## Background
Stamping lines hand large sheet blanks from press to press. Floor-standing robots block the aisle where the dies are changed. A line builder wants a large six-axis industrial robot arm that stands on a shelf beside the presses and reaches down to the dies.

## Goals
- Carry 130 kg, gripper included, with load moments of 735, 735 and 421 N·m about the fourth, fifth and sixth axes.
- Reach 2,800 mm out from the swivel axis and 1,500 mm below the mounting face, measured to the wrist's centre.
- Face any direction round the shelf.
- Swing a full load through half a turn in 3 s.
- Repeat a position within ±0.5 mm.
- Bring 34 signal conductors and two 3/8-inch air lines out on the arm for the gripper.
- Keep its position when the supply fails, and while any back-up cell is changed.
- Have its lubricant renewed without opening a joint.

## Constraints
- 150 a year. This is a premium machine: uptime comes before price, but price still counts.
- Three-shift work in a press shop with dust and oil mist. Body IP30; wrist IP67.
- At most 1,650 kg, which the shelf allows.
- At most 1,300 mm wide across the arm's direction, to pass between press columns.
- Shelf: eight M20 threads at (±320, ±270) and (±270, ±320) mm from the swivel axis. Locating pins stand at (±290, ±290) mm, 20 mm thick at the front and 16 mm at the rear.
- Tool face: ISO 9409-1-125-6-M10.
- A separate cabinet supplies 400 V motor power, 24 V and control.

**Design reasoning**

## What the load asks of each joint

The payload weighs 130 × 9.81 = 1,275 N. Three cases size the arm: the load held far out, the full wrist moment added to it, and the swivel's ramps, which push everything sideways.

The shoulder stands 720 mm ahead of the swivel axis and 600 mm above the mounting face. The base ends 393 mm ahead of the axis, so the arm can drop in front of the shelf. The lower arm is 1,050 mm long. The forearm is 1,350 mm long and offset 250 mm, so the wrist's centre lies √(1,350² + 250²) = 1,373 mm from the elbow.

## Keeping the elbow's moment off the shoulder

| Choice | Alternative | Why it loses |
|---|---|---|
| Elbow motor on the turret, driving through a parallelogram | Motor and reducer at the elbow | Even at 2.8 m reach the payload alone puts 1,275 × 2.08 = 2,650 N·m on the shoulder. With the arm's weight and a 90 kg drive at the elbow, I estimate 7,000 N·m, against 4,790 available |
| Wrist motors at the elbow | Motors in the wrist | 27 kg moved 1.19 m further out puts 27 × 9.81 × 1.19 = 315 N·m more on the elbow, which has about 250 spare; power cables would also cross the turning, sealed wrist |
| Hollow swivel, motor beside it | Motor on the axis | It blocks the harness's way up the middle |
| Swinging stop lever | Fixed stop block | A 32 mm dog and a 30 mm block at 400 mm radius cost about 9° of the turn |

Crank and elbow lever are both 500 mm, and the link is as long as the lower arm. The link takes the forearm's moment past the shoulder drive to the turret. With crank and link square, it carries 9,720 / 0.5 = 19.4 kN at the elbow drive's peak; folded, it carries more. It is cranked upward to clear the hubs when the parallelogram lies flat.

## Six drives

Rated torque is motor torque × gearing × an assumed efficiency of 0.85 at shoulder and elbow and 0.8 elsewhere. Peak is 2.5 times that.

| Axis | Motor | Gearing | Needed, N·m | Rated, N·m |
|---|---|---|---|---|
| Swivel | 5.5 kW | 3.9 × 35 | ramps only | 3,820 |
| Shoulder | 5.5 kW | 161 | 4,270 | 4,790 |
| Elbow | 4.5 kW | 161 | 3,190; 3,630 with full wrist moment | 3,890 |
| Roll | 1.5 kW | 2.82 × 35 | 735 | 751 |
| Bend | 1.5 kW | 2.82 × 41 | 735 | 880 |
| Flange | 1.5 kW | 2.18 × 31 | 421 | 513 |

The shoulder and elbow needs are estimates from the pieces' weights. The main axes run at 110°/s, for which the shoulder motor turns at 110 / 6 × 161 = 2,950 rpm, just under its 3,000.

All six reducers are bought cycloidal units with their own main bearings, so arm, crank and wrist bolt straight to them. The shoulder and elbow drives face each other across the turret. That sets the width: 606 + 546 = 1,152 mm.

## Three shafts down one forearm

The wrist motors stand on three pods of the elbow housing. Each drives a pinion, an idler and a wheel, in three planes 30 mm apart. The wheels sit on three concentric shafts inside a fixed 160 mm tube. The shafts float in their lower splines, because the aluminium tube grows more than steel does.

With the forearm level, about 2 kN·m bends the tube. Over its 192 cm³ section modulus that is 10 MPa at rest in the plain tube; the upper flange's root sees more and gets a 12 mm fillet. I estimate 22 MPa there at rest and 44 on the ramps, where the casting endures 60.

In the wrist, one bevel pair drives the bend reducer. The flange drive turns onto the bend axis through a second pair, passes three spur gears on the side cheek and turns down through a third pair. The controller must compensate, since turning one wrist axis also moves the next.

## What 150 a year pays for

Sand casting, laser cutting and machining suit this volume; dies and moulds do not.

| Pieces | Material | Process, and what it asks |
|---|---|---|
| Base, turret, gear case, motor plates, lower arm, crank, wrist base, swing housing | Ductile iron | Sand-cast, mostly in core packages, then machined: wide inside radii and raised faces |
| Link, elbow housing, forearm tube, gear cover | Aluminium A356 | Sand-cast and machined; light where the drives must lift it |
| Pivot caps, bend cover, shaft carrier, pod covers | Aluminium 6061-T6 | Turned from bar; pod covers cut from plate |
| Gears | 16MnCr5 | Turned, spur teeth hobbed, bevel teeth milled, case-hardened; seats ground |
| Shafts, pivot and idler pins | 42CrMo4 | Turned from heat-treated stock; pins ground |
| Elbow and link seal rings | 100Cr6 | Turned, hardened, ground |
| Cable tube, sleeves, spacers, tool flange | C45 | Turned; tool flange plated |
| Ducts, shrouds, flat covers | DC01 sheet | Laser-cut, bent where needed, coated |
| Stop lever, dog, pin washers; clamp bracket | S355; S235 | Laser-cut; bracket bent |
| Harness liners | Acetal; PA12 | Turned; printed |

The turret's floor runs into its cheeks on a 50 mm radius. The lower arm's walls thicken from 14 to 28 mm toward the hub. Both places work hardest when the swivel ramps.

## Stopping a full turn

A dog on the turret pushes a loose lever against one of two blocks on the base. The stop comes 2° past either end of the ±180° range. The block backs the lever right behind the dog, so the lever is squeezed, not bent. The dog's nose is the part meant to give, and two screws and two dowels let it be renewed. As drawn it gives only at 45 kN·m, which would put 45 / 9.56 × 120 = 565 MPa on the turret's cheeks. They would fail first, so the nose must be redrawn weaker, along with the buffer that the stop still lacks.

## Harness, air and grease

The lines rise through a 70 mm liner in the swivel and are clamped above it, so that no twist reaches the plugs. One wrapped bundle, 40 mm thick, then runs through the lower arm to the elbow. From clamp to clamp it has 880 mm, of which the full fold takes 844.

A 37-pole connector and two air ports end on the elbow lever. Five fans cool the swivel reducer and the three main motors. A lithium pack keeps the encoders counting while the cabinet is off. As it sits behind the plate with the 400 V connector, the cabinet is locked off before it is changed. With a single socket the count would then be lost, so the board has two for packs: the new one is plugged in before the old one comes out.

Each gear room has a way in and a way out for grease. The pivots push old grease out under their seals.

## Building and serving it

1. Bolt the swivel reducer and cable tube to the base, lower the turret, and fit its gears and motor.
2. Put crank and lower arm between the cheeks, then add their reducers, motor plates, motors and ducts.
3. Build the shafts up on the forearm tube from the outer one in. Add the housing, the roll reducer, the wrist and the pod motors.
4. Slide in the elbow pin, fit the link, and lay the harness.

Motors come off singly. Each takes its brake along, so the turret needs bolted locks that first hold the lower arm against 4,270 N·m and the crank against 3,630; before a wrist motor, the gripper comes off. The locks are missed so far: how they can grip at any angle at which a motor may fail has to be worked out. Reamed holes take a pin or gauge to set each axis to zero.

## Check against the brief

| Target | Result | Verdict |
|---|---|---|
| 130 kg | Shoulder and elbow needs lie under rated torque | To be tested: the link works hard at full reach |
| 735 / 735 / 421 N·m | 751 / 880 / 513 | To be tested: roll needs an efficiency of 0.78 |
| 2,800 mm out | 720 + 1,045 + 1,370 = 3,135 mm, with shoulder and elbow kept within 70° of each other | Met |
| 1,500 mm down | 1,050 × sin 70° + 1,373 − 600 = 1,760 mm | Met |
| Any direction | ±180° | Met |
| Half turn in 3 s | About 3,300 kg·m² at 0.6 × 9,560 = 5,740 N·m takes 1.1 s to reach speed; 180 / 110 + 1.1 = 2.7 s | To be tested |
| ±0.5 mm | Not calculated | To be tested |
| Gripper lines | 37 poles, two 3/8-inch ports | Met |
| Position kept | Battery board with two sockets, so that a new pack feeds the encoders before the old one comes out; a brake in every motor | Count kept: met; brakes' hold to be tested |
| Grease renewed with joints closed | Inlets and outlets on gear rooms, inlets on pivots; some ball bearings are sealed for life | Met for gear rooms and pivots, missed for those bearings; I ask the buyer whether they may stay sealed until an overhaul. If not, they need grease ways of their own |
| 1,650 kg | About 1,450 kg, estimated | To be weighed |
| 1,300 mm wide | 1,152 mm | Met |
| Shelf and tool face | Hole patterns as given; the tool's pilot is 80 mm, as in the standard. The flange is 33 mm thick, since in 25 mm the reducer's screw holes would run 5 mm into that pilot. It has no inner 92 mm bolt circle, whose threads would leave 1 mm of wall | Met |
| 400 V cabinet | 400 V motors, one main connector | Met |
| IP30, wrist IP67 | Wrist: lip seals, O-rings, gasketed joints. Body: the fan guards have 6 mm gaps, the base's sole stands 6 mm off the shelf and the swivel's liner is open round the lines, where IP3X must keep out a 2.5 mm rod | Body missed: it needs finer guards and grilles, a strip that closes the gap under the base, and a split cover round the lines at the liner's top. Wrist to be tested |
| Three-shift work | Fans and regreasing provided | Heat and life to be tested, with dust and oil mist in the fans' air |
| Price | | Not costed |

Weak spots that stay open:
- At full reach the linkage is folded by 70°. The link then carries 3,190 / (0.5 × cos 70°) = 18.7 kN at rest, and 57 kN if the drive gives its peak there. The controller therefore lowers the elbow's torque limit with the fold, so that the link never carries over 30 kN. At 70° that leaves 30,000 × 0.5 × cos 70° = 5,130 N·m, above the 3,630 needed. The first link gets strain gauges.
- On swivel ramps at peak torque I estimate ±120 MPa at the turret's cheeks and nearly as much at the lower arm's root, where the iron endures about ±130. The first of each gets strain gauges. That is too little margin for parts that hold the arm up: the controller holds the swivel's ramps to 60% of peak torque, which leaves 0.6 × 120 = 72 MPa.
- A loaded swing at full speed holds ½ × 3,300 × 1.92² = 6 kJ. The stop takes about 1 kJ, and the zone switch trips only some 2° before it, so the controller's limit must act first. Should it fail, the arm breaks through, so the stop misses its purpose: it needs a buffer for the full 6 kJ and the motor's push. To keep the turret's cheeks to 2 × 120 = 240 MPa, near the iron's yield, it must give way by at least 6 / (2 × 9.56) = 0.31 rad, or 18°, so lever and blocks must be redrawn and the harness tried with that added twist.
- Near the arm's lowest position the harness bends to about 108 mm radius over the shoulder, tighter than the 120 mm it keeps at the elbow. Its clips on the turret and in the arm must be moved, or the bundle between them lengthened, until it keeps 120 mm here too.

The model that follows has neither the stop's buffer and weaker nose nor the locks, the body's closed gaps or the harness's wider bend. I won't release it without them, the controller's limits on ramps and elbow torque, and the buyer's consent to the sealed bearings.

design.py (build123d, millimetres) builds the pieces and their assembly, and ends with product, the parts list, where each made piece names the folder of its shop programs. Its other words: bodies: what moves as one, the first standing still; joins: how the copies of a body hold; joints: a tree, each at 0 in the pose drawn; stops: copies that meet at the end of a range; loops: pins that close a linkage; couples: gears, screws, belts and cables; followers: pushed along until they touch; cables: drawn only; order: each copy with the way it comes from, and how far; show: about six seconds of the product at work; stands: false if it is held, hung or bolted down; mounted: what a wall, door or bench holds; pushed: stays until it is moved on; yearly: how many are made in a year; spec: the ratings, loads, sizes and flows of such a product; drives: what moves each axis; tools: tool points with their payload; tolerances: datums, sizes and fits that matter, by piece. Part 1 of 6:

FILE: design.py
"""Shelf-mounted six-axis press-tending robot for 130 kg, with a parallelogram elbow drive.

Each link is drawn with the lower arm level and the forearm hanging: x forward, y to the robot's left, z up.
"""
import math
from collections import namedtuple
from functools import cache

from build123d import *


FRONT, REAR, LEFT, RIGHT, UP, DOWN = (1, 0, 0), (-1, 0, 0), (0, 1, 0), (0, -1, 0), (0, 0, 1), (0, 0, -1)
CUT, KEEP = Mode.SUBTRACT, Mode.INTERSECT

# What is machined on a piece. side: the way that the face looks; size: a diameter, or length and width.
Facing = namedtuple("Facing", "side at size hole", defaults=[0])
Seat = namedtuple("Seat", "side at d depth floor lead", defaults=[None, None])  # floor: the opening in a seat's shoulder; lead: its chamfer, if not the usual one
Holes = namedtuple("Holes", "side points d depth kind head", defaults=["drill", None])  # kind: drill, spot (a flat seat for a screw's head), sump (a twist drill's blind hole), ream, tap, tap through
Turned = namedtuple("Turned", "outside inside edge sharp", defaults=[None, 0.5, None])  # (radius, z) with z rising; sharp: a level at which no tool can break the edge
Teeth = namedtuple("Teeth", "module count backlash")  # backlash: by so much each tooth is thin
Mitre = namedtuple("Mitre", "module count backlash face dish heel toe", defaults=[None, None])  # dish: how far the front is hollowed, in modules; heel, toe: the radius and the level at which the tips are cropped
Keyway = namedtuple("Keyway", "width to")
Groove = namedtuple("Groove", "top floor start end")  # two diameters and two levels
Motor = namedtuple("Motor", "name watts torque top_rpm grams flange length pilot circle screw plate shaft reach key")
Frame = namedtuple("Frame", "axis start end plan screws cables")  # a cable entry frame; cables: diameter and place


def toward(side, at=(0, 0, 0)):
    return Plane(origin=at, z_dir=side, x_dir=LEFT if side in (FRONT, REAR) else FRONT)


def polar(radius, angle):
    return radius * math.cos(math.radians(angle)), radius * math.sin(math.radians(angle))


def spaced(count, first=0):
    return [first + k * 360 / count for k in range(count)]


def ring(side, at, circle, angles):
    """Points on a bolt circle."""
    return [tuple(toward(side, at).from_local_coords(polar(circle / 2, a))) for a in angles]


def lifted(points, side, by):
    return [tuple(Vector(p) + Vector(side) * by) for p in points]


def at_height(points, z):
    return [(x, y, z) for x, y, *_ in points]


def both_sides(half):
    """An outline that is symmetric about its first axis, from the half with positive second coordinates."""
    return half + [(u, -v, *r) for u, v, *r in reversed(half) if v]


def swapped(points):
    return [(v, u, *r) for u, v, *r in points]


def oblong(u0, u1, v0, v1, radius=0):
    return [(u, v, radius) for u, v in ((u0, v0), (u1, v0), (u1, v1), (u0, v1))]


def stepped(start, *steps):
    """One side of a turned piece, from steps of (diameter, the z at which it ends)."""
    ends = [start, *(end for _, end in steps)]
    return [(d / 2, z) for k, (d, _) in enumerate(steps) for z in ends[k:k + 2]]


def pitch_radius(teeth):
    return teeth.module * teeth.count / 2


def tip(teeth):
    return teeth.module * (teeth.count + 2)


def root(teeth):
    return teeth.module * (teeth.count - 2.5)


def spline_bore(teeth):
    return teeth.module * (teeth.count - 1.6)


def half_tooth(teeth, radius):
    """Half the angle, in radians, that an involute tooth of 20 degrees fills at a radius."""
    pitch = pitch_radius(teeth)

    def involute(r):
        angle = math.acos(min(1, pitch * math.cos(math.radians(20)) / r))
        return math.tan(angle) - angle

    return math.pi / 2 / teeth.count - teeth.backlash / 2 / pitch + involute(pitch) - involute(radius)


def hub_teeth(spline):
    """The spaces of a hub that slides on a spline: as much wider than the pitch as its teeth are thinner."""
    return spline._replace(backlash=-spline.backlash)


def mitre_point(teeth, height, inner=False):
    """(radius, z) on a mitre gear's back or front cone, so many modules above the pitch cone; the apex is at z = 0."""
    pitch, rise = pitch_radius(teeth), height * teeth.module / math.sqrt(2)
    share = 1 - teeth.face / (pitch * math.sqrt(2)) if inner else 1
    return share * (pitch + rise), share * (pitch - rise)


def mitre_blank(teeth, shank, bore=()):
    """The turned blank of a mitre gear; shank and bore are steps that follow its back and its dished front."""
    nose, heel, back, dish = mitre_point(teeth, 1, True), mitre_point(teeth, 1), mitre_point(teeth, -2), mitre_point(teeth, -teeth.dish, True)
    slope = heel[1] / heel[0]
    front, tips = ((sum(nose) - teeth.toe, teeth.toe), [(teeth.toe / slope, teeth.toe)]) if teeth.toe else (nose, [nose])
    tips += [(teeth.heel, teeth.heel * slope), (teeth.heel, sum(heel) - teeth.heel)] if teeth.heel else [heel]
    return Turned([*tips, back, *stepped(back[1], *shank)], [front, dish, *stepped(dish[1], *(bore or [(0, shank[-1][1])]))], sharp=bore[-2][1] if bore else None)


# ---------------------------------------------------------------- Sizes

# Axes
SHOULDER_X, SHOULDER_Z = 720, 600
ARM_LENGTH, CRANK_LENGTH = 1050, 500
ELBOW_OFFSET, FOREARM_LENGTH, WRIST_LENGTH = 250, 1350, 238
LINK_Y = -58
SHOULDER_ANGLE, ELBOW_ANGLE = -19, 13
RANGES = {"swivel": (-180, 180), "shoulder": (-70, 130), "elbow": (-70, 95), "roll": (-360, 360), "bend": (-130, 130), "flange": (-360, 360)}
SPEEDS = {"swivel": 110, "shoulder": 110, "elbow": 110, "roll": 215, "bend": 180, "flange": 300}
PAYLOAD, WRIST_MOMENTS = 130, {"roll": 735, "bend": 735, "flange": 421}  # kg, and N m

# Threads and fits
PITCH = {3: 0.5, 4: 0.7, 5: 0.8, 6: 1, 8: 1.25, 10: 1.5, 12: 1.75, 14: 1.5, 16: 2, 20: 1.5, 24: 3}
CLEARANCE = {3: 3.4, 4: 4.5, 5: 5.5, 6: 6.6, 8: 9, 10: 11, 12: 13.5, 16: 17.5}
CAP_HEAD = {3: (5.5, 2.5), 4: (7, 3), 5: (8.5, 4), 6: (10, 5), 8: (13, 6), 10: (16, 8), 12: (18, 10), 16: (24, 14)}  # ISO 4762: head, key
SLIDE, PILOT, PRESS, LEAD_IN = 0.04, 0.12, 0.04, 1  # PILOT: the play of a large spigot
GEAR_PILOT = 0.04  # the play of a motor's spigot, which sets its pinion's centre: H7/h6
STUD_PRESS = 0.03  # a ground pin in reamed iron
SHIM, END_FLOAT = 0.5, 0.5  # shims are picked at assembly, in steps of 0.05
FIT = 0.01  # what a seat has on a bearing ring that turns under load, k5; and what a ground pin is under its bores, g5
HUB_FIT = PRESS - FIT  # by so much a wheel's bore is under the size of the bearing beside it
HOUSING_FIT = 0.03  # by so much the seat of an outer ring with only one shoulder is under size, N7
IDLER_FIT = 0.02  # by so much an idler's bore is under the size of the outer ring that turns with it, N6
SHEET, BEND_RADIUS, DRILL_POINT, SUMP_POINT, SPOT = 2, 2, 140, 118, 2
CORD, CORD_GROOVE, CORD_LEAD_IN = 3, (4.2, 2.3), 2  # the O-rings' cord, their grooves in the reducers' faces, and the chamfer over which one enters a bore
CLINCH_HOLE, CLINCH_NUT = {4: 5.4, 5: 6.4}, {4: 7.9, 5: 8.7}  # self-clinching nuts give sheet its threads
GREASE_PLUG, OUTLET_SCREW, GREASE_WAY = (14, 10), (6, 6), 12  # each gear room has a nipple, and at its far end an outlet that is opened for filling
SERRATED_WASHER, LUG, LUG_END = (8.4, 15, 0.8), (8.4, 14, 1), (26, 0, 3.5)  # the earth screws
CLIP_BORE, CLIP_BAND, CLIP_HOLE, FRAME_DEPTH = 40, (20, 3), 33, 17  # what holds the harness
BUTTON_HEAD = {4: (7.6, 2.5), 5: (9.5, 3), 6: (10.5, 4), 8: (14, 5), 10: (17.5, 6)}  # ISO 7380
DOWELS = {"Dowel": (8, 20), "Output dowel": (10, 20), "Dog dowel": (20, 40), "Switch pin": (10, 45)}  # ISO 2338
CORE_PLUGS, PLUG_PRESS = {"Pinion plug": (18, 5), "Link plug": (22, 7)}, 0.1  # DIN 443
ZERO_PIN, ZERO_GAUGE = 12, (6, 8)  # an axis is homed by a pin through two reamed holes, or in the wrist by a gauge that spans two

# Bought bearings and seals: bore, outside, width
BEARINGS = {"32008": (40, 68, 19), "32014": (70, 110, 25), "32905": (25, 42, 12), "3203": (17, 40, 17.5), "3204": (20, 47, 20.6), "3305": (25, 62, 25.4), "6005": (25, 47, 12),
            "6009": (45, 75, 16), "6010": (50, 80, 16), "6304": (20, 52, 15), "6903": (17, 30, 7), "6906": (30, 47, 9), "6912": (60, 85, 13), "6828": (140, 175, 18)}
CUP_WIDTHS = {"32008": 14.5, "32014": 19, "32905": 9}  # ISO 355
SNAP_RINGS = {number: f"Snap ring {BEARINGS[number][1]}" for number in ("3203", "3204", "3305")}
SNAP_RING, SNAP_GROOVE, SNAP_LAND = (1.5, 2.3, 6), (1.6, 0.6), 2  # type SB, for bores: its thickness, width and gap; its groove's width and depth
SHIMS = {"Cone shim": (25, 31), "Gear shim": (25, 35), "Pinion shim": (50, 58), "Small shim": (55, 68), "Neck shim": (63, 80), "Large shim": (90, 110)}
SEALS = {"Inner seal": (22, 35, 7), "Middle seal": (40, 52, 7), "Small lip seal": (50, 68, 7), "Input seal": (55, 72, 8), "Outer seal": (60, 80, 7), "Elbow seal": (80, 110, 10),
         "Swivel seal": (90, 110, 12)}
LOCK_NUTS = {"Lock nut": (50, 70, 13), "Small lock nut": (25, 38, 10)}  # both of pitch 1.5

# Servo motors, with the catalogue's 180 and 130 flanges
MAIN_MOTOR = Motor("Main", 5500, 35, 3000, 30000, flange=180, length=306, pilot=114.3, circle=200, screw=12, plate=18, shaft=35, reach=79, key=Keyway(10, 20.8))
ELBOW_MOTOR = MAIN_MOTOR._replace(name="Elbow", watts=4500, torque=28.4, grams=24000, length=246)
WRIST_MOTOR = Motor("Wrist", 1500, 9.5, 4000, 9000, flange=130, length=185, pilot=110, circle=145, screw=8, plate=12, shaft=22, reach=55, key=Keyway(6, 13.8))
ENCODER_D, ENCODER_LENGTH, BRAKE_LENGTH, POWER_PLUG, ENCODER_PLUG = 90, 36, 44, 30, 20
DUCT_HALF, DUCT_BOSS = 101, (50, 40)

# Gearing
# The wrist motors' pinions mesh with 0.14 of backlash, of which their pilots can take 0.03; the wheels with 0.19, of which the shafts' carrier can take 0.05. The quench takes up to 0.07.
# Six meshes and a floating spline leave 2.5 minutes of arc of play at the flange; a shim behind each mitre gear sets its mesh.
REDUCTION = {"swivel": 35, "shoulder": 161, "elbow": 161, "roll": 35, "bend": 41, "flange": 31}
SWIVEL_PINION_TEETH, SWIVEL_IDLER_TEETH, SWIVEL_WHEEL_TEETH = (Teeth(3, z, 0.08) for z in (20, 57, 78))
PINION_TEETH, IDLER_TEETH, WHEEL_TEETH, FLANGE_WHEEL_TEETH = (Teeth(2, z, thin) for z, thin in ((34, 0.07), (46, 0.07), (96, 0.12), (74, 0.12)))
SPUR_TEETH, WRIST_IDLER_TEETH = (Teeth(2, z, 0.05) for z in (24, 32))
LARGE_MITRE, SMALL_MITRE = Mitre(3, 23, 0.03, face=11, dish=2.6, toe=26.5), Mitre(3, 17, 0.03, face=12, dish=1.6, heel=26.2)  # cropped, so that the cross shaft passes the bend pinion
ROLL_SPLINE, BEND_SPLINE, GEAR_SPLINE = (Teeth(1, z, 0.01) for z in (42, 27, 22))
FLANGE_SPLINE = Teeth(0.8, 19, 0.02)
SPLINE_TIP_PLAY = 0.05


def snap_groove(number, seat):
    """The groove for the snap ring over a bearing that stands at this level."""
    _, outside, width = BEARINGS[number]
    return Groove(outside, outside + 2 * SNAP_GROOVE[1], seat + width, seat + width + SNAP_GROOVE[0])


def idler_blank(teeth, number, start, seat, teeth_end=None, hub=None):
    """An idler whose bearing's outer ring lies between a shoulder and a snap ring."""
    outside, end = BEARINGS[number][1], snap_groove(number, seat).end + SNAP_LAND
    rim = [(tip(teeth), teeth_end), (hub, end)] if hub else [(tip(teeth), end)]
    return Turned(stepped(start, *rim), stepped(start, (outside - 5, seat), (outside - IDLER_FIT, end)))


# Base
FOOT_X, FOOT_Y, FOOT_TOP, SOLE = 393, 367.5, 42, 6
BASE_FRONT, BASE_REAR = 353, -335
BASE_PLAN = both_sides([(BASE_FRONT, 225, 40), (FOOT_X, 320, 30), (FOOT_X, FOOT_Y, 28), (270, FOOT_Y, 30), (135, 306, 30), (0, 368, 260), (-135, 306, 30),
                        (-270, FOOT_Y, 30), (-FOOT_X, FOOT_Y, 28), (-FOOT_X, 320, 30), (BASE_REAR + 6, 200, 40)])
FOOT_PAD = [(345, 235, 8), (385, 325, 20), (385, 360, 20), (272, 360, 20), (225, 335, 8), (235, 290, 8), (290, 235, 8)]
DRUM_D, DRUM_WALL, BASE_TOP, DECK_UNDERSIDE = 480, 20, 250, 212
GUSSET = [(230, FOOT_TOP - 2), (385, FOOT_TOP - 2), (350, 200, 8), (230, 232)]
GUSSET_HOLES, GUSSET_EDGE = (30, 75, 120), Vector(GUSSET[2][:2]) - Vector(GUSSET[1])  # how far up its edge
SOLE_POCKET, SOLE_POCKET_DEPTH = [(172, 290, 5), (210, 305, 8), (318, 200, 8), (316, 135, 5), (255, 235, 200)], 8
TUNNEL_HALF, TUNNEL_TOP, TUNNEL_WINDOW = 110, 180, (70, 150)
QUADRANTS = [(1, 1), (-1, 1), (-1, -1), (1, -1)]
ANCHOR_HOLES = [(i * x, j * y, FOOT_TOP) for i, j in QUADRANTS for x, y in ((320, 270), (270, 320))]
JACK_HOLES = [(i * x, j * y, FOOT_TOP) for i, j in QUADRANTS for x, y in ((360, 335), (316, 335), (338, 303))]
LOCATING = 290
ZERO_POST, ZERO_POST_D = polar(322, 135), 30  # on a gusset, under a hole in the turret's disc
CARRIER_D, CARRIER_FACE = 340, 244
CARRIER_HOLES = ring(DOWN, (0, 0, DECK_UNDERSIDE), 290, spaced(12, 15))
TUBE_HOLES = ring(DOWN, (0, 0, DECK_UNDERSIDE), 112, spaced(4, 45))
SWIVEL_OUTLET, SWIVEL_DRAIN, SUMP_D = (DRUM_D / 2 - 5, 0, 230), (111, 0, CARRIER_FACE), 16  # the swivel's old grease leaves under the reducer, through the deck to the drum's front
CABLE_TUBE_D, CABLE_TUBE_BORE, CABLE_TUBE_TOP = 90, 80, 446
CABLE_TUBE = Turned(stepped(DECK_UNDERSIDE - 10, (130, DECK_UNDERSIDE), (CABLE_TUBE_D - PILOT, CABLE_TUBE_TOP)), stepped(DECK_UNDERSIDE - 10, (CABLE_TUBE_BORE, CABLE_TUBE_TOP)), 1)
TUBE_CORD, CABLE_TUBE_GROOVE = 85, Groove(CABLE_TUBE_D - PILOT, 85.2, 226, 230.2)  # an O-ring keeps the swivel's grease out of the base
CABLE_TUBE_CUTS = [Holes(DOWN, lifted(TUBE_HOLES, DOWN, 10), CLEARANCE[6], 10)]
LINER_BORE, LINER_PRESS, LINER_FOOT, LINER_TOP = 70, 0.1, DECK_UNDERSIDE - 16, CABLE_TUBE_TOP + 8  # an acetal liner, flared at both ends, hangs on its collar and keeps the harness off the steel
TUBE_LINER = Turned(stepped(LINER_FOOT, (CABLE_TUBE_BORE - 1, CABLE_TUBE_TOP - 60), (CABLE_TUBE_BORE + LINER_PRESS, CABLE_TUBE_TOP), (88, LINER_TOP)),
                    [(LINER_BORE / 2 + 3, LINER_FOOT), (LINER_BORE / 2, LINER_FOOT + 15), (LINER_BORE / 2, LINER_TOP - 18), (LINER_BORE / 2 + 2.5, LINER_TOP - 5), (LINER_BORE / 2 + 6.5, LINER_TOP)])

# Fans and the shroud round the base
FAN, FAN_DEPTH, FAN_BORE, FAN_HOLES, GUARD_WIRE = 160, 28, 148, 138.5, 2
GRILLE_SLOT, GRILLE_WEB = 8, 4  # no finger reaches a fan from behind
FAN_LEAD, SMALL_GROMMET = (99, 200), (10, 5.5, SHEET)  # hole, bore, wall
SHROUD_Y, SHROUD_HALF, SHROUD_TOP, WING, WING_ANGLE = 333, 114, 235, 242, 30
SHROUD_BOTTOM = FOOT_TOP + SHEET + BEND_RADIUS
SHROUD_SLOT, SHROUD_TABS, TAB_WIDTH, TAB_LENGTH = (143, 179, 205), (100, 212), 36, 24
BASE_FAN_Z, NOSE_X, NOSE_BOTTOM, NOSE_WING, NOSE_HOLE, NOSE_SCREW_ALONG, NOSE_SCREW_Z = 142, 336, 56, 66, 120, (200, 230), (75, 200)

# Connector box, cast in one with the base
BOX_REAR, BOX_STEP, BOX_HALF, BOX_BOTTOM, BOX_LOW, BOX_TOP, BOX_WALL, BLOCK_TOP = -516, -420, 120, 10, 235, 285, 14, 320
PLATE = 3
PLATE_HOLES = [(BOX_REAR, y, z) for y in (-112, 0, 112) for z in (18, 105, 190, 277) if y or z in (18, 277)]
PLATE_EAR, PLATE_EAR_HOLES = (136, 130), [(j * 128, z) for j in (1, -1) for z in (20, 112)]  # how far out and up its two ears reach
BOX_PAD, BOX_PAD_Y = oblong(-395, -350, 175, 225, 5), 128
PORT_Z, AIR_PORTS, FIELDBUS_PORT, USER_PORT, MAIN_PORT = 203, (65, 25), -15, -60, (38, 120)
AIR_HOLE, USER_HOLE, USER_SQUARE, MAIN_WINDOW, MAIN_SQUARE = 17, 42, 40, (76, 40), (92, 54)
SENSOR_AT, SENSOR_LUG, SENSOR_GAP = (-380, 0, BOX_LOW + 2), 19, 2  # the zone switch looks up through the low roof
BOX_INSIDE = BASE_REAR - BOX_WALL
BASE_EARTH = (BOX_INSIDE, -30, 166)
# The entry frame stands on the plate, on four posts, and comes out with it when the battery is changed: each cable behind it has a loop in the base.
LANES = {"power": (26, (18, 95)), "signal": (18, (50, 100)), "user": (14, (-45, 134)), "air": (12, (36, 136)), "second air": (12, (2, 136))}
FRAME_POST, FRAME_STUD = (5, 8, 120), (5, 10)  # thread, across flats and length; thread and length
BOX_FRAME = Frame("x", BOX_REAR + FRAME_POST[2], BOX_REAR + FRAME_POST[2] + FRAME_DEPTH, oblong(-99, 99, 60, 176, 6), [(y, z) for y in (-92, 92) for z in (83, 168)], list(LANES.values()))
GLAND = Holes(REAR, [(BOX_INSIDE, 50, 200)], 20, BOX_WALL, "tap through")
BOARD_SIZE, BOARD_HOLES, BOARD_AT, BOARD_SOCKET_X, STANDOFF, BOARD = (90, 44), (80, 34), (-45, 56), 30, (4.2, 12), 1.6
BOARD_SOCKETS, HEADER, HEADER_PINS = (BOARD_SOCKET_X, 10, -BOARD_SOCKET_X), (10, 8, 7.4), (1.6, 5)  # the pack's, a free one for the new pack, and the encoders'; pins: diameter and pitch
EARTH_STUD, PLATE_EARTH = (8, 15), (-75, 120)  # the connector plate's own earth, on a flush stud
BATTERY_AT, BATTERY_SIZE, BATTERY_HOLES = (55, 56), (58, 34, 18), 70

# Swivel stop: the turret's dog swings a lever over against one of the base's two blocks, so that it stops 2 degrees past each end of a full turn.
# The block backs the lever right behind the dog. The dog's nose gives first, at 115 kN: 45 kN m, against the drive's peak of 9.6. It is renewed after a crash at speed.
STOP_PIVOT, STOP_LENGTH, STOP_WIDTH, STOP_PLATE, STOP_SWING, OVERRUN = (-470, 0, 290), 100, 30, 20, 31, 2
STOP_SCREW, STOP_SCREW_SUNK = (16, 25, 12, 18), 4.5  # ISO 7379: its shoulder and its thread, each with its length


def behind_lever(y):
    """A point of a block's face, on which the lever lies."""
    along, across = polar(1, STOP_SWING)
    return STOP_PIVOT[0] + (y * along - STOP_WIDTH / 2) / across, y


STOP_BLOCK = [(BOX_REAR + 25, 76, 5), (STOP_PIVOT[0], 42, 5), (*behind_lever(42), 5), (*behind_lever(57), 4), (BOX_STEP + 2, BOX_HALF - 4, 5), (BOX_REAR + 25, BOX_HALF - 4, 5)]

# Swivel reducer
CASE_TOP, CASE_SPIGOT, SWIVEL_CIRCLE = 320, 400, 444
DECK, PAD_TOP = 371, 375
SWIVEL_GEARS = PAD_TOP + 2
TURRET_HOLES = ring(UP, (0, 0, DECK), SWIVEL_CIRCLE, spaced(16, 11.25))
WET_HOLES, DRY_HOLES = TURRET_HOLES[7:9], TURRET_HOLES[:7] + TURRET_HOLES[9:]  # two of the turret's screws lie in the gear case's grease, on bonded seals
HEAD_POCKET, HEAD_SEAT, BONDED_SEAL = 24, PAD_TOP - 18, (12.7, 19, 1.5)
WHEEL_HOLES = ring(UP, (0, 0, 0), 124, spaced(6))

# Turret
DISC_D, DISC_BOTTOM, RIM_BOTTOM, DISC_TOP, NECK_R, BELLY = 720, 260, 264, 288, 290, 395
WALL_Y, WALL, CHEEK_IN, CHEEK_WEB, CHEEK_OUT, FLOOR_TOP = 280, 28, 140, 210, 240, 428
TURRET_SIDE = [(-200, DISC_TOP), (-200, 710, 10), (-110, 710, 15), (-65, 657, 25), (85, 657, 60), (285, 745, 60), (540, 745, 80), (SHOULDER_X - 60, 800), (SHOULDER_X, 800),
               (SHOULDER_X, BELLY), (NECK_R + 100, BELLY), (NECK_R + 100, DISC_TOP)]
TURRET_PLAN = both_sides([(SHOULDER_X, CHEEK_WEB), (345, CHEEK_WEB, 50), (262, WALL_Y, 50), (-210, WALL_Y)])
TURRET_OPENING = both_sides([(400, CHEEK_IN), (275, CHEEK_IN, 60), (95, 230, 60), (-70, 230, 20), (-110, 200, 20), (-300, 200)])
HOLLOW_END, FLOOR_COVE = 490, 50  # the floor runs into each cheek on a wide radius
TURRET_HOLLOW = both_sides([(HOLLOW_END, CHEEK_WEB - WALL, 20), (335, CHEEK_WEB - WALL, 40), (252, WALL_Y - WALL, 30), (-70, WALL_Y - WALL, 30), (-150, 205)])
HOLLOW_SIDE = [(-160, DECK), (-160, 625, 10), (95, 625, 40), (290, 712, 40), (HOLLOW_END, 712), (HOLLOW_END, FLOOR_TOP, 10), (120, FLOOR_TOP, 20), (90, DECK)]
OPENING_SIDE = [(-300, DECK), (-300, 900), (800, 900), (800, 300), (618, 300), (576, FLOOR_TOP, 25), (262, FLOOR_TOP, 20), (240, DECK)]
CHEEK_D = {"shoulder": 450, "elbow": 400}
LUG_Y = (158, 222)
LIFTING_LUG = [(860, 710), (1003, 710, 12), (1003, 640, 20), (960, 610, 20), (860, 590)]
EYE_BOLTS = [(x, j * y, 710) for x, y in ((965, 190), (-160, 240)) for j in (1, -1)]
SIDE_BOSSES = [(x, z) for x in (-105, 125) for z in (530, 620)]
UPPER_STOP = [(385, 735), (385, 748), (430, 795, 6), (480, 738), (480, 715), (400, 715)]
LOWER_STOP = [(440, BELLY + 5), (450, 374), (560, 374), (597, 362), (585, BELLY + 5)]
CABLE_WINDOW = oblong(415, 480, 438, 482, 12)
TURRET_FRAME = Frame("y", CHEEK_WEB, CHEEK_WEB + FRAME_DEPTH, oblong(400, 495, 431, 489, 4), [(407, 460), (488, 460)], [(16, (462, 450)), (8, (446, 468)), (5, (438, 448))])
BUNDLE_Y = 37
TURRET_CLIP, TURRET_EARTH = (500, BUNDLE_Y, FLOOR_TOP), (440, 84, FLOOR_TOP)
TOP_LUG, TOP_LUG_Y = [(SHOULDER_X - 34, 790), (SHOULDER_X - 18, 858, 8), (SHOULDER_X + 18, 858, 8), (SHOULDER_X + 34, 790)], {"shoulder": (175, 205), "elbow": (145, 175)}
ZERO_RADIUS = 241  # a pin through a top lug finds the lower arm or the crank when it stands upright
PLATE_THREADS, DISC_THREADS = [(x, WALL_Y, 582) for x in (-25, 40)], [(i * 45, j * 335, DISC_TOP) for i, j in QUADRANTS]
DOG_NOSE, DOG_HALF, DOG_BEVEL = 400, 16, 5  # its bevel lies flat on the lever at the stop
DOG_PLAN = both_sides([(DOG_NOSE, DOG_HALF - DOG_BEVEL), (DOG_NOSE - DOG_BEVEL / math.tan(math.radians(STOP_SWING + OVERRUN)), DOG_HALF), (352, 27, 8), (344, 85, 8), (295, 85, 5)])
DOG_HOLES, DOG_DOWELS = ([(x, j * y, RIM_BOTTOM) for j in (1, -1)] for x, y in ((328, 22), (321, 60)))  # its screws and dowels go in from below
DOG_HEAD_SEAT, DOG_TOP = (28, 8), DISC_TOP + STOP_PLATE
DOG_PIN = (-SENSOR_AT[0], 0, DOG_TOP)

# Junction box on the turret. Each line has its own keyed socket, with room for fingers; the wrist motors' 400 V and encoder lines stand in columns of their own.
Socket = namedtuple("Socket", "plug side y z")
JUNCTION_X, JUNCTION_Y, JUNCTION_TOP = (300, 350), (38, 138), 675
JUNCTION_HOLES = [(x, y, FLOOR_TOP) for x in (JUNCTION_X[0] - 18, JUNCTION_X[1] + 18) for y in (52, 100)]
JUNCTION_PLUGS, SOCKET_LENGTH = {"Trunk plug": (52, 58, 75), "Motor plug": (23, 28, 56), "Wrist plug": (17, 22, 46), "Signal plug": (12, 15, 40)}, 12  # thread, nut and length
JUNCTION_SOCKETS = {"power": Socket("Trunk plug", REAR, 69, 578), "signal": Socket("Trunk plug", REAR, 107, 640),
                    "swivel power": Socket("Motor plug", REAR, 90, 520), "swivel encoder": Socket("Signal plug", REAR, 124, 520), "swivel fan": Socket("Signal plug", REAR, 56, 520),
                    "elbow power": Socket("Motor plug", REAR, 58, 465), "elbow encoder": Socket("Signal plug", REAR, 94, 465), "elbow fan": Socket("Signal plug", REAR, 124, 465),
                    "shoulder power": Socket("Motor plug", FRONT, 122, 450), "shoulder encoder": Socket("Signal plug", FRONT, 122, 492), "shoulder fan": Socket("Signal plug", FRONT, 122, 526),
                    **{f"{axis} {line}": Socket(plug, FRONT, y, z) for axis, z in (("flange", 458), ("bend", 492), ("roll", 526))
                       for line, plug, y in (("power", "Wrist plug", 54), ("encoder", "Signal plug", 86))}}
EARTH_TAILS = [(JUNCTION_X[1] + 10, y, FLOOR_TOP + 10) for y in (68, TURRET_EARTH[1])]  # from its earth bar, to the lower arm and to the turret

# Swivel drive
SWIVEL_IDLER_X = -pitch_radius(SWIVEL_WHEEL_TEETH) - pitch_radius(SWIVEL_IDLER_TEETH)
SWIVEL_MOTOR_X = SWIVEL_IDLER_X - pitch_radius(SWIVEL_IDLER_TEETH) - pitch_radius(SWIVEL_PINION_TEETH)
SWIVEL_MOTOR_Z, GEAR_CASE_TOP, GEAR_CASE_CEILING, SUPPORT_WASHER = 560, 436, 420.5, (25, 35, 2)
PIN_FOOT, PIN_COLLAR, PIN_TIP = 12, 26.5, 7
PIN_SHOULDER = BEARINGS["3203"][2]
# At the motor's rated torque and full speed, the pinion's 6304 lasts 24,000 hours, and the idler's 3305, in the middle of its teeth, 49,000
SWIVEL_IDLER_SEAT = PAD_TOP + 2 * SUPPORT_WASHER[2]
SWIVEL_IDLER_SHOULDER = SWIVEL_IDLER_SEAT + BEARINGS["3305"][2]
PINION_BEARING, PINION_FLOAT = -4 - BEARINGS["6304"][2], 2  # the pinion hangs on the motor's shaft, and its bearing floats in the turret
GEAR_CASE_PLAN = both_sides([(148, 148, 146), (-70, 148, 100), (-150, 116, 80), (-262, 116, 90), (-378, 58, 45)])
GEAR_CASE_ROOM = both_sides([(127, 127, 125), (-66, 127, 80), (-146, 95, 100), (-257, 95, 70), (-358, 44, 30)])
GEAR_CASE_HOLES = [(x, j * y, PAD_TOP) for x, y in ((127, 53), (0, 137), (-110, 121), (-215, 105), (-306, 82)) for j in (1, -1)]
GEAR_CASE_NIPPLE, GEAR_CASE_VENT, DOWEL_AT = (-170, -55, GEAR_CASE_TOP), (0, -98, GEAR_CASE_TOP), (137, 0, PAD_TOP)
COLUMN_RIB = swapped(both_sides([(GEAR_CASE_TOP - 5, 66), (SWIVEL_MOTOR_Z - 20, 90)]))
SWIVEL_IDLER_PIN = Turned(stepped(PAD_TOP - PIN_FOOT, (25 + FIT, SWIVEL_IDLER_SHOULDER), (32, GEAR_CASE_CEILING), (25 - FIT, GEAR_CASE_CEILING + PIN_TIP)))
SWIVEL_WHEEL = Turned(stepped(0, (tip(SWIVEL_WHEEL_TEETH), 30)), stepped(0, (106, 30)))
SWIVEL_WHEEL_CUTS = [Holes(UP, lifted(WHEEL_HOLES, UP, 30), CLEARANCE[8], 30)]
SWIVEL_IDLER, SWIVEL_IDLER_GROOVE = idler_blank(SWIVEL_IDLER_TEETH, "3305", 0, SWIVEL_IDLER_SEAT - SWIVEL_GEARS), snap_groove("3305", SWIVEL_IDLER_SEAT - SWIVEL_GEARS)
SOCKET_FLOOR = SWIVEL_MOTOR_Z - MAIN_MOTOR.reach - SWIVEL_GEARS
SWIVEL_PINION = Turned(stepped(PINION_BEARING, (20 + FIT, -4), (27, -1), (tip(SWIVEL_PINION_TEETH), 31), (44, 90), (55, SOCKET_FLOOR + 66)),
                       stepped(PINION_BEARING, (0, SOCKET_FLOOR), (35, SOCKET_FLOOR + 66)))
SWIVEL_PINION_KEY, SET_SCREW = (SOCKET_FLOOR + 18, SOCKET_FLOOR + 66), (8, 10)
SWIVEL_PINION_CUTS = [Holes(REAR, [(-27.5, 0, SOCKET_FLOOR + 45)], SET_SCREW[0], SET_SCREW[1], "tap through")]

# Where the harness leaves the swivel's axis, a split clamp grips each line, so that no twist or pull reaches the plugs. Two of the gear case's screws hold its bracket.
BRACKET, BRACKET_FACE, BRACKET_HALF, BRACKET_TOE, BRACKET_HOLES = 4, 110, 66, 140, GEAR_CASE_HOLES[:2]
CLAMP_LANES = {"power": (40, 578), "signal": (56, 640), "user": (24, 520), "air": (16, 500), "second air": (34, 500)}
CLAMP_FAN_LANE = (56, 520)
SWIVEL_CLAMP = Frame("x", BRACKET_FACE, BRACKET_FACE + FRAME_DEPTH, oblong(-12, 90, 482, 662, 6), [(y, z) for y in (-5, 83) for z in (505, 645)],
                     [*((LANES[name][0], lane) for name, lane in CLAMP_LANES.items()), (5, CLAMP_FAN_LANE)])
BRACKET_UPRIGHT, BRACKET_WINDOW = [(BRACKET_HALF, 458, 5), (94, 486, 10), (94, 668, 6), (-16, 668, 6), (-16, 520, 20), (-BRACKET_HALF, 458, 5)], oblong(6, 72, 488, 654, 6)

# Shoulder and elbow drives: case, flange, its bolt circle, carrier, its bolt circle, plate's step, threads that jack the plate off
Drive = namedtuple("Drive", "side case flange circle angles carrier carrier_circle step jacks")
DRIVES = {"shoulder": Drive(LEFT, 350, 420, 386, [q + a for q in (0, 180) for a in (-10, 10, 40, 50, 75, 85, 95, 105, 130, 140)], 290, 230, 350, (0, 122, 180, 302)),
          "elbow": Drive(RIGHT, 296, 356, 326, spaced(16, 11.25), 240, 185, 296, (0, 180))}
CASE_FLANGE, MOTOR_PLATE, PLATE_RIM, HUB_FACE, HUB_RECESS, HUB_BACK = 28, 32, 22, 136, 6, 85
MOTOR_Y = CHEEK_OUT + CASE_FLANGE + MOTOR_PLATE
OUTPUT_FACE = HUB_FACE - HUB_RECESS - CHEEK_OUT
HUB_SCREWS, HUB_SCREW_SEAT = spaced(12, 15), 15
NIPPLE_RADIUS = 125

# Motor ducts, in the motor's frame: across, and along its axis
FAN_WALL, FAN_WALL_LIP, FAN_ALONG, FAN_WALL_HOLES = 265, 20, 95, (40, 225)
FAN_WALL_START, FAN_WALL_SLANT = (-277, -43), 37
END_PLATE, END_PLATE_HOLES = both_sides([(DUCT_HALF - 1, DUCT_HALF, 4), (-DUCT_HALF + 1, DUCT_HALF, 4), (-DUCT_HALF + 1, 47, 3), (47, 47, 10)]), [(j * 20, j * 62) for j in (1, -1)]
SWIVEL_DUCT = oblong(-103, 103, 2, FAN_WALL + 2, 4)

# Lower arm: rows of x, half width, bottom, top, chamfer
ARM_ROWS = [(15, 125, -148, -22, 35), (290, 125, -160, 40, 35), (660, 125, -160, 40, 35), (700, 129, -160, 40, 10), (795, 148, -160, 40, 10), (850, 148, -160, 41, 10),
            (915, 148, -137, 48, 10), (1040, 148, -84, 82, 10)]
ARM_WALL, ARM_HUB_D, FORK_IN, FORK_OUT, FORK_D, CROTCH = 14, 340, 105, 150, 174, 800
ROOT_WALL, ROOT_TOE = 28, 120  # the walls thicken toward the hub, and floor and roof run into its back on a radius
ROOT_HAUNCH = [(ARM_ROWS[0][0], -142), (ARM_ROWS[0][0], -94), (220, -142)]  # on the floor
ARM_ROOT = [(10, HUB_BACK), (70, HUB_BACK, ROOT_TOE), (290, -130), (290, -140), (10, -140)]
ROOF_EDGE, ROOF_ROUND = (160, 0, -10), 6  # the roof's edge is rounded where the harness enters the arm
FORK_GAP = [(CROTCH, 120), (CROTCH, -105, 20), (865, -170), (1200, -170), (1200, 120)]
ARM_COVER, ARM_COVER_Z = (330, 585, -25, 75), 45
ARM_COVER_HOLES = [(x, y, ARM_COVER_Z) for x in (340, 457.5, 575) for y in (-16, 66)]
STOP_PAD, POST_TOP = (40, 20), 66
ARM_POSTS, ARM_LUG = [(300, 100), (690, 45)], (170, 60, -170)
# The crank's web meets a pad 2 degrees past the fold that the controller allows, and 4 before iron would meet iron
FOLD_STOP, CRANK_FRONT = 72, 25
FOLD_SIDE, FOLD_PAD = (tuple(Vector(p).rotate(Axis.Y, FOLD_STOP)) for p in (REAR, (CRANK_FRONT + STOP_PAD[1], LINK_Y, 268)))
ROOT_WEB, ROOT_WEB_X = [(15, -150), (15, -147), (-28, -147, 40), (-28, 27, 40), (15, 27), (15, 30), (-88, 30), (-118, 0), (-118, -122), (-88, -150)], (262, 292)
# A liner with a round lip guards the harness in the crotch's window
CROTCH_WALL, CROTCH_WINDOW, CROTCH_CORNER, LINER_LIP, LINER_PLAY = 18, (-40, 86, -128, 20), 30, 5, 1
LINER_FLANGE, LINER_HOLES = oblong(-62, 96, -94, 38, 8), [(CROTCH, y, z) for y, z in ((82, 26), (-36, 26), (-51, -80))]
ARM_CLIP, ARM_EARTH = ((x, BUNDLE_Y, ARM_ROWS[1][2] + ARM_WALL) for x in (372, 510))  # under the cover
ARM_ZERO, FORK_STEP = (ZERO_RADIUS, HUB_FACE - 2, 0), [(880, -130), (880, -158), (942, -158, 5), (942, -110)]
LABEL_HOLES = [(x, 125, z) for x in (400, 570) for z in (-10, -85)]

# Pivots. A headed pin slides through both cones, both seal rings and the eye, and a screw in its end clamps them all
# pin, seal ring, half the eye, bearing, shim, seal, inner and outer face of the ear; cap's diameter, rim, boss and its height, bolt circle, screws; the pin's head, its screw, the cap's hollow
Pivot = namedtuple("Pivot", "pin track eye bearing shim seal inner outer cap rim boss rise circle screws thread head bolt hollow")
LINK_EYE_HALF, PIVOT_HALF, EAR_LIP = 32, 102, 2
LINK_PIVOT = Pivot(40, 50, LINK_EYE_HALF, "32008", "Small shim", "Small lip seal", 34, 67, 112, 8, 56, 5, 92, spaced(4, 45), 6, head=(48, 4), bolt=(10, 20), hollow=[(56, 2), (24, 7)])
ELBOW_PIVOT = Pivot(70, 80, PIVOT_HALF, "32014", "Large shim", "Elbow seal", FORK_IN, FORK_OUT, 170, 12, 115, 8, 144, spaced(6, 30), 8, head=(78, 5), bolt=(12, 25), hollow=[(98, 13)])

# Crank and link
CRANK_HUB_D, EAR_D = 280, 116
CRANK_SIDE = [(-125, 40), (-122, 200, 100), (-88, 500, 8), (0, 500), (55, 480), (CRANK_FRONT, 360, 100), (CRANK_FRONT, 170, 50), (88, 70)]
CRANK_END = [(-123, 30), (-123, 520), (7, 520), (7, 190, 40), (-HUB_BACK - 2, 60), (-HUB_BACK - 2, 30)]
CRANK_GAP = [(-98, 190), (5, 190), (5, 285), (120, 285), (120, 600), (-68, 600), (-68, 470, 30), (-98, 290, 30)]
CRANK_POCKET = [(LINK_Y - LINK_PIVOT.inner, 200), (LINK_Y - LINK_PIVOT.inner, 88, 8), (LINK_Y + LINK_PIVOT.inner, 178), (LINK_Y + LINK_PIVOT.inner, 200)]
CRANK_PAD, CRANK_STEP = (-115, LINK_Y, 300), [(-140, 150), (60, 150), (60, 225), (-140, 335)]
LINK_HALF, LINK_EYE_D, DRAFT = 30, 110, 1.5
LINK_SIDE = [(0, -40), (0, 45), (215, 45, 90), (320, 100, 90), (925, 100, 150), (ARM_LENGTH, 42), (ARM_LENGTH, -42), (925, 0, 150), (350, 0, 90), (265, -40, 90)]
# The link pulls along its lower face, so that wall is the thick one (54 MPa at the elbow drive's peak), and the core's prints go through the upper one
LINK_ROOM = [(72, -12, 8), (72, 29, 8), (219, 29, 100), (324, 84, 74), (921, 84, 134), (ARM_LENGTH - 70, 56, 8), (ARM_LENGTH - 70, 5, 8), (931, 28, 60), (343, 28, 118), (258, -12, 62)]
LINK_WALL, CORE_HOLE, PLUG_BORE, LINK_CORE_HOLES = 18, 18, 21, [(140, 45), (420, 100), (640, 100), (860, 100)]
LINK_PAD, LINK_RELIEF, LINK_SIDE_PADS = (505, 55), ((475, -150), 410), [oblong(165, 215, -28, 33, 6), oblong(840, 892, 14, 86, 6)]
LINK_END_STEP = 3  # both sides step down where the link enters its forks
LINK_ENDS = [[(-20, 70), (-20, -70), (290, -70), (290, -56), (140, -20, 150), (55, 70)], [(895, -15), (895, -70), (1080, -70), (1080, 115), (945, 115), (1000, 45, 25)]]

# Elbow housing
LEVER_HALF, HOUSING_WALL = 100, 13
LEVER_SIDE = [(-25, 20, 60), (-25, 390, 60), (-48, 485, 10), (70, 485, 20), (145, 420, 30), (145, -262, 10), (-48, -66, 10)]
EAR_ROOT, CAP_RELIEF = [(-22, 370), (-45, 480), (60, 480), (100, 400, 20), (60, 340, 20)], oblong(-90, 64, 436, 600, 40)
LEVER_ROOM = [(-12, 40), (-12, 318, 10), (20, 318, 20), (88, 440, 8), (132, 408, 10), (132, -215, 10), (112, -208, 10), (-30, -62)]
LINK_GAP = [(-80, 335), (10, 335, 20), (70, 440, 40), (70, 600), (-80, 600)]
CHEEK_PLATE, CHEEK_PLATE_Y = [(135, 272), (245, 145, 15), (245, -235), (135, -235)], (92, 110)
CHEEK_RAMP = [(262, 130), (70, 92), (-100, 130)]
TOWER_PLAN = both_sides([(ELBOW_OFFSET + 88, 62, 10), (ELBOW_OFFSET + 50, LEVER_HALF, 10), (140, LEVER_HALF)])
TOWER_ROOM = both_sides([(ELBOW_OFFSET + 70, 45, 10), (ELBOW_OFFSET + 48, 66, 10), (176, 66, 10)])
TOWER_CORE = both_sides([(ELBOW_OFFSET + 72, 55, 10), (ELBOW_OFFSET + 43, 85, 10), (176, 85, 10)])
TOWER_COVER = both_sides([(ELBOW_OFFSET + 86, 56, 6), (ELBOW_OFFSET + 60, 82, 6), (160, 82, 6)])
TOWER_HOLES = [(x, j * y, 0) for x, y in ((168, 74), (290, 75), (329, 35)) for j in (1, -1)]
BARREL_D, BARREL_BOTTOM, BARREL_TOP, CHAMBER_D, CHAMBER_TOP, MOUTH_D = 250, -440, -212, 202, -226, 206
BARREL_END = swapped(both_sides([(BARREL_BOTTOM - 1, 130), (-290, 130), (-275, 112), (0, 112)]))
TUBE_CIRCLE, TUBE_SCREWS = 228, spaced(12, 15)
Pod = namedtuple("Pod", "angle top wheel")
PODS = {"roll": Pod(90, -255, WHEEL_TEETH), "bend": Pod(-90, -225, WHEEL_TEETH), "flange": Pod(0, -195, FLANGE_WHEEL_TEETH)}
POD_COVER, POD_FLOOR, POD_BOTTOM, POD_GEARS, GEAR_WIDTH = 12, -75, -85, -56, 20
POD_IDLER = -pitch_radius(PINION_TEETH) - pitch_radius(IDLER_TEETH)
IDLER_SHOULDER = 2
POD_PLAN = both_sides([(89, 75, 10), (54, 110, 10), (-98, 110, 4)])
POD_ROOM = both_sides([(66, 66, 10), (45, 87, 10), (-94, 87, 12)])
POD_SIDE, POD_ROOM_SIDE = [(-170, 0), (92, 0), (92, -36), (52, POD_BOTTOM - 2), (-170, POD_BOTTOM - 2)], [(-160, 0), (70, 0), (70, -34), (42, POD_FLOOR - 1), (-160, POD_FLOOR - 1)]
POD_HOLES = [(x, j * y, 0) for x, y in ((-70, 98), (30, 98), (78, 45)) for j in (1, -1)]
USER_PLATE, USER_WINDOW = (18, 128, 150, 310), (32, 114, 164, 296)
WINDOW_CORNER = 38  # the lever's two windows have wide corners, as its walls carry the link's pull
USER_PLATE_HOLES = [(x, -LEVER_HALF - 3, z) for x in (25, 121) for z in (157, 303)]
OUTLET_X, OUTLET_PORT_Z, OUTLET_AIR_Z, OUTLET_AIR_X = 73, 205, 268, (53, 93)
LARGE_GROMMET, POD_OUTLET = (44, 39, HOUSING_WALL), (-78, -60, 0)
SIDE_CAP, MOTOR_CABLE_HOLE, HOUSING_NIPPLE = (68, 340), (108, -127), (ELBOW_OFFSET + BARREL_D / 2 + 5, 0, -380)
LEVER_BACK, LEVER_COVER, LEVER_WINDOW = LEVER_SIDE[0][0], (-73, 73, 151, 317), (-55, 55, 169, 299)
LEVER_COVER_HOLES = [(LEVER_BACK, y, z) for y in (-64, 64) for z in (160, 234, 308)]
# As the elbow folds, the harness rolls onto a cast saddle over the hub, which holds its bend at a radius of 120
SADDLE_D, SADDLE_CENTRE, SADDLE_END, HARNESS_SLOT = 200, (28, -28), 18, oblong(-100, 0, -50, 145, 15)
LEVER_CLIP, CLIP_SCREW_SUNK = (42, LEVER_HALF - HOUSING_WALL, 96), 5  # on the inside of the left wall
LEVER_CLIP_HOLE = (LEVER_CLIP[0], LEVER_HALF, LEVER_CLIP[2] + CLIP_HOLE)
BARREL_LUG, POD_BOSS = oblong(-20, 20, -314, -296, 8), (400, -243)
EAR_LUG = [(0, 530), (36, 530), (36, 576, 3), (0, 576, 3)]

# Wrist drive at the elbow
ROLL_GEARS, BEND_GEARS, FLANGE_GEARS = (pod.top + POD_GEARS for pod in PODS.values())
ROLL_BEARING, BEND_BEARING, FLANGE_BEARING = -355, -311, -270  # the top of each shaft's bearing
ROLL_SEAL, BEND_SEAL, FLANGE_SEAL = ROLL_BEARING + 6, BEND_BEARING + 1, FLANGE_BEARING + 1  # over each bearing a lip seal stands on a shoulder, and runs on its wheel's ground hub
HUB_PILOT = 7  # each wheel is centred on the end of that bearing's seat
PINION = Turned(stepped(0, (tip(PINION_TEETH), GEAR_WIDTH), (40, 48)), stepped(0, (WRIST_MOTOR.shaft, 48)))
IDLER_PIN = Turned(stepped(-PIN_FOOT, (17 + FIT, PIN_SHOULDER), (22, PIN_SHOULDER + PIN_COLLAR), (17 - FIT, PIN_SHOULDER + PIN_COLLAR + PIN_TIP)))
IDLER, IDLER_GROOVE = idler_blank(IDLER_TEETH, "3203", -IDLER_SHOULDER, 0), snap_groove("3203", 0)
ROLL_WHEEL = Turned(stepped(ROLL_BEARING, (53, ROLL_BEARING + 4), (60, ROLL_GEARS), (tip(WHEEL_TEETH), ROLL_GEARS + GEAR_WIDTH)),
                    stepped(ROLL_BEARING, (45 - HUB_FIT, ROLL_BEARING + HUB_PILOT + 1), (spline_bore(ROLL_SPLINE), BEND_BEARING - 9), (47 - FIT, BEND_SEAL), (52, ROLL_GEARS + 8),
                            (120, ROLL_GEARS + GEAR_WIDTH)))
BEND_WHEEL = Turned(stepped(BEND_BEARING, (35, BEND_SEAL), (40, BEND_GEARS), (tip(WHEEL_TEETH), BEND_GEARS + GEAR_WIDTH)),
                    stepped(BEND_BEARING, (30 - HUB_FIT, BEND_BEARING + HUB_PILOT + 1), (spline_bore(BEND_SPLINE), FLANGE_BEARING - 7), (30 - FIT, FLANGE_SEAL), (35, BEND_GEARS + GEAR_WIDTH)))
FLANGE_WHEEL = Turned(stepped(FLANGE_BEARING, (22, FLANGE_GEARS - 6), (30, FLANGE_GEARS), (tip(FLANGE_WHEEL_TEETH), FLANGE_GEARS + GEAR_WIDTH), (30, CHAMBER_TOP), (25 + FIT, CHAMBER_TOP + 12)),
                      stepped(FLANGE_BEARING, (17 - HUB_FIT, FLANGE_BEARING + HUB_PILOT + 1), (spline_bore(FLANGE_SPLINE), FLANGE_GEARS + GEAR_WIDTH), (18, CHAMBER_TOP + 12)))
CARRIER_RIM, TUBE_RECESS, MOUTH_CORD = BARREL_BOTTOM + 19, 142, 201  # the carrier is screwed to the tube, and an O-ring seals it in the housing's mouth
SHAFT_CARRIER = Turned([*stepped(BARREL_BOTTOM - 7, (TUBE_RECESS - PILOT, BARREL_BOTTOM), (MOUTH_D - PILOT, CARRIER_RIM)), (62, CARRIER_RIM), (48, -385), (48, ROLL_SEAL + 8)],
                       stepped(BARREL_BOTTOM - 7, (68, ROLL_BEARING - 16), (75 - HOUSING_FIT, ROLL_SEAL), (80, ROLL_SEAL + 8)), 1)
SHAFT_CARRIER_GROOVE = Groove(MOUTH_D - PILOT, MOUTH_CORD + 0.2, BARREL_BOTTOM + 8, BARREL_BOTTOM + 8 + CORD_GROOVE[0])
SHAFT_CARRIER_HOLES = ring(UP, (0, 0, CARRIER_RIM), 160, spaced(6))
SHAFT_CARRIER_CUTS = [Holes(UP, SHAFT_CARRIER_HOLES, CLEARANCE[6], CARRIER_RIM - BARREL_BOTTOM, head=(11, 7))]

# Forearm tube and the three shafts in it
ROLL_FACE = 320 - FOREARM_LENGTH
TUBE_D, TUBE_BORE, TUBE_NECK, TUBE_FOOT = 160, 136, 180, 196
TUBE_FLANGE, TUBE_ROOT = 20, 12  # with the forearm level and loaded, the root's fillet has 22 MPa at rest and 44 on the ramps; the casting endures 60
FLANGE_BACK = BARREL_BOTTOM - TUBE_FLANGE

TUBE = Turned([(TUBE_FOOT / 2, ROLL_FACE), (TUBE_FOOT / 2, ROLL_FACE + 30), (TUBE_D / 2, ROLL_FACE + 80), (TUBE_D / 2, FLANGE_BACK - 45),
               *stepped(FLANGE_BACK - 15, (TUBE_NECK, FLANGE_BACK), (BARREL_D, BARREL_BOTTOM))],
              stepped(ROLL_FACE, (TUBE_RECESS, ROLL_FACE + 10), (TUBE_BORE, BARREL_BOTTOM - 8), (TUBE_RECESS, BARREL_BOTTOM)), 1)
TUBE_BOSSES, TUBE_BOSS_X, FOOT_BOSS = (-650, -925), 88, oblong(-22, 22, ROLL_FACE, ROLL_FACE + 76, 21)
ROLL_CIRCLE, ROLL_SCREWS, ROLL_CASE_LENGTH = 172, spaced(12, 15), 65
WRIST_TOP, BEND_PINION_TOP, FLANGE_PINION_TOP = 215, 205, 152
RUN_OUT, LOW_RUN_OUT = 11, 14  # each spline has a neck for the hob


def splined_shaft(spline, outside, bore, socket, engaged, nose, bearing_top, bearing, top):
    """A long drive shaft: it hangs in a bearing, and floats in the socket that it drives, since the aluminium tube grows more than it does.
    Its nose finds the socket first, so that the wrist takes one spline at a time."""
    socket += END_FLOAT
    start, neck, (seat, _, width) = socket - LOW_RUN_OUT - engaged, root(spline) - 0.1, BEARINGS[bearing]
    return Turned(stepped(start - nose, *[(neck, start)] * bool(nose), (tip(spline), socket - LOW_RUN_OUT), (neck, socket), (outside, bearing_top - width), (seat + FIT, bearing_top + HUB_PILOT),
                          (neck, bearing_top + HUB_PILOT + RUN_OUT), (tip(spline), top)), stepped(start - nose, (bore, top)))


ROLL_SHAFT = splined_shaft(ROLL_SPLINE, 50, 34, ROLL_FACE + 8, 20, 0, ROLL_BEARING, "6009", BEND_BEARING - 10)
BEND_SHAFT = splined_shaft(BEND_SPLINE, 32, 20, BEND_PINION_TOP - FOREARM_LENGTH, 20, 8, BEND_BEARING, "6906", FLANGE_BEARING - 8)
FLANGE_SHAFT = splined_shaft(FLANGE_SPLINE, 18, 0, FLANGE_PINION_TOP - FOREARM_LENGTH, 30, 20, FLANGE_BEARING, "6903", FLANGE_GEARS + GEAR_WIDTH)

# Wrist, about its centre
WRIST_FLANGE_D, WRIST_FLANGE, WRIST_CIRCLE, WRIST_SCREWS = 165, 15, 140, spaced(8, 22.5)
WRIST_HOLES = ring(UP, (0, 0, WRIST_TOP), WRIST_CIRCLE, WRIST_SCREWS)
WRIST_DOWEL = (-WRIST_CIRCLE / 2, 0, WRIST_TOP)
NECK_X, NECK_Y, HEAD_D, OUTPUT_Y, OUTPUT_DISC, OUTPUT_PILOT = 47, 55, 104, -58, (152, 22), 86
NECK_BOSS, HEAD_NIPPLE = (57, 170, 20), (-HEAD_D / 2, 0, 0)  # how far it stands out, its level and its width
NECK_BEARING, NECK_SPACER, NECK_SHOULDER, GEAR_ROOM = 45, 66.25, (74, 4), 78
CHEEK_Y, RING_Y, RING_D, RING_BORE, SWING_FACE, FLANGE_SPIGOT = (57, 82), (-100, -66), 225, 170, -148, 106
BEND_CIRCLE, BEND_SCREWS = 200, [90 + way * a for way in (1, -1) for a in (36, 58, 80, 102, 124)]
# The bend and flange outputs have M10 screws of class 12.9, which hold 2980 and 1570 N m by friction against peaks of 2200 and 1280, and a dowel
BEND_FLANGE, BEND_OUTPUT_CIRCLE, BEND_OUTPUT_SCREWS, BEND_DOWEL = 14, 108, spaced(8, 22.5), [270]
TOOL_FIXING, TOOL_SCREWS, TOOL_DOWEL, OUTPUT_HEAD = 76, spaced(6, 15), [45], (17, 12)
WRIST_IDLER_Z = -pitch_radius(SPUR_TEETH) - pitch_radius(WRIST_IDLER_TEETH)
LAY_Z = 2 * WRIST_IDLER_Z
BRIDGE = swapped(both_sides([(-78, 16, 20), (-133, 80, 4), (SWING_FACE, 80)]))
RING_WEB = swapped(both_sides([(-62, 93), (SWING_FACE + 12, 80, 20), (SWING_FACE, 80)]))
KITE = swapped(both_sides([(64, 32, 14), (10, 68, 30), (-60, 73, 60), (SWING_FACE, 65)]))
KITE_ROOM = swapped(both_sides([(38, 30, 22), (-56, 44, 40), (SWING_FACE + 7, 31, 24)]))
COVER_RIM, COVER_HEIGHT, COVER_ROOM = 12, 38, 33
COVER_HOLES = [(0, CHEEK_Y[1], 52)] + [(j * x, CHEEK_Y[1], z) for x, z in ((55, 5), (61, -52), (56, LAY_Z)) for j in (1, -1)]
# Grease goes in at the wrist's head and out at the bend cover, and in at the flange reducer and out at the gear cover
GEAR_COVER_OUTLET, BEND_COVER_OUTLET = (0, CHEEK_Y[1] + COVER_HEIGHT, 22), (0, 60, 31)
FLANGE_CASE_HOLES = [(i * 54, j * 71, SWING_FACE) for i, j in QUADRANTS]
BEND_COVER = Turned([(RING_D / 2, 0), (RING_D / 2, 22), (92, 22), (80, 31)], stepped(0, (RING_BORE, 7), (150, 18), (0, 31)), 1)
TOOL_D, TOOL_THICK, TOOL_BORE, TOOL_CIRCLE = 160, 33, 80, 125  # so thick that the reducer's screw holes end 3 short of the pilot
TOOL_FLANGE = Turned(stepped(0, (TOOL_D, TOOL_THICK)), stepped(0, (TOOL_BORE, 8), (0, TOOL_THICK - 4), (50, TOOL_THICK)), 1)

# Wrist gears
# Each small mitre gear but the one in the flange reducer's input runs in two tapered bearings back to back. Its screw or nut clamps their cones on a spacer and a shim, so that the rollers take none of its pull.
# The shim is picked to the measured pair, from 0.48 to 1.14 in steps of 0.01, for 0.02 of preload.
# At the motor's rated torque and full speed, the bearing next to the teeth lasts 20,000 hours or more.
CONES, CONE_GAP, GEAR_COLLAR, SPUR_WIDTH = 34, 20, 34, 16  # CONES: from the apex to the first cone
CONE_SEAT, CUP_SEAT, CONE_WIDTH = BEARINGS["32905"]
CONES_END = CONES + 2 * CONE_WIDTH + CONE_GAP
CONE_SPACER = Turned(stepped(0, (31, CONE_GAP - SHIM)), stepped(0, (CONE_SEAT + 0.1, CONE_GAP - SHIM)), 0.3)
CUP_SPACER = Turned(stepped(0, (CUP_SEAT - 0.1, CONE_GAP)), stepped(0, (36, CONE_GAP)), 0.3)
# The mitre's thrust sets the flange pinion's rear cup on a shoulder in the bend pinion. Two cone-point screws keep it there: they bear on the rear flank of a vee in the cups' spacer.
CUPS_END, CUP_SCREW, CUP_SCREW_TIP = CONES + CONE_WIDTH + CONE_GAP + CUP_WIDTHS["32905"], (4, 5), 19.8
CUP_VEE = Groove(CUP_SEAT - 0.1, 39.2, CONE_GAP / 2 - 0.75, CONE_GAP / 2 + 0.75)  # its floor, from which the flanks rise at 45 degrees
CUP_SCREW_Z = CONES + CONE_WIDTH + CUP_VEE.end + CUP_SCREW_TIP - CUP_VEE.floor / 2 - CUP_SCREW[0] / 8
BEND_PINION_CUTS = [Holes(side, [(side[0] * (25 + FIT), 0, CUP_SCREW_Z)], CUP_SCREW[0], 25 - CUP_SEAT / 2, "tap through") for side in (FRONT, REAR)]
SLEEVE_PILOT, SLEEVE_TRACK, SLEEVE_RIM, CHEEK_SEAL = 56, 60, CHEEK_Y[1] - 2, CHEEK_Y[0] + 1.8  # the bend joint's lip seal and bearing sit on the sleeve's hardened track
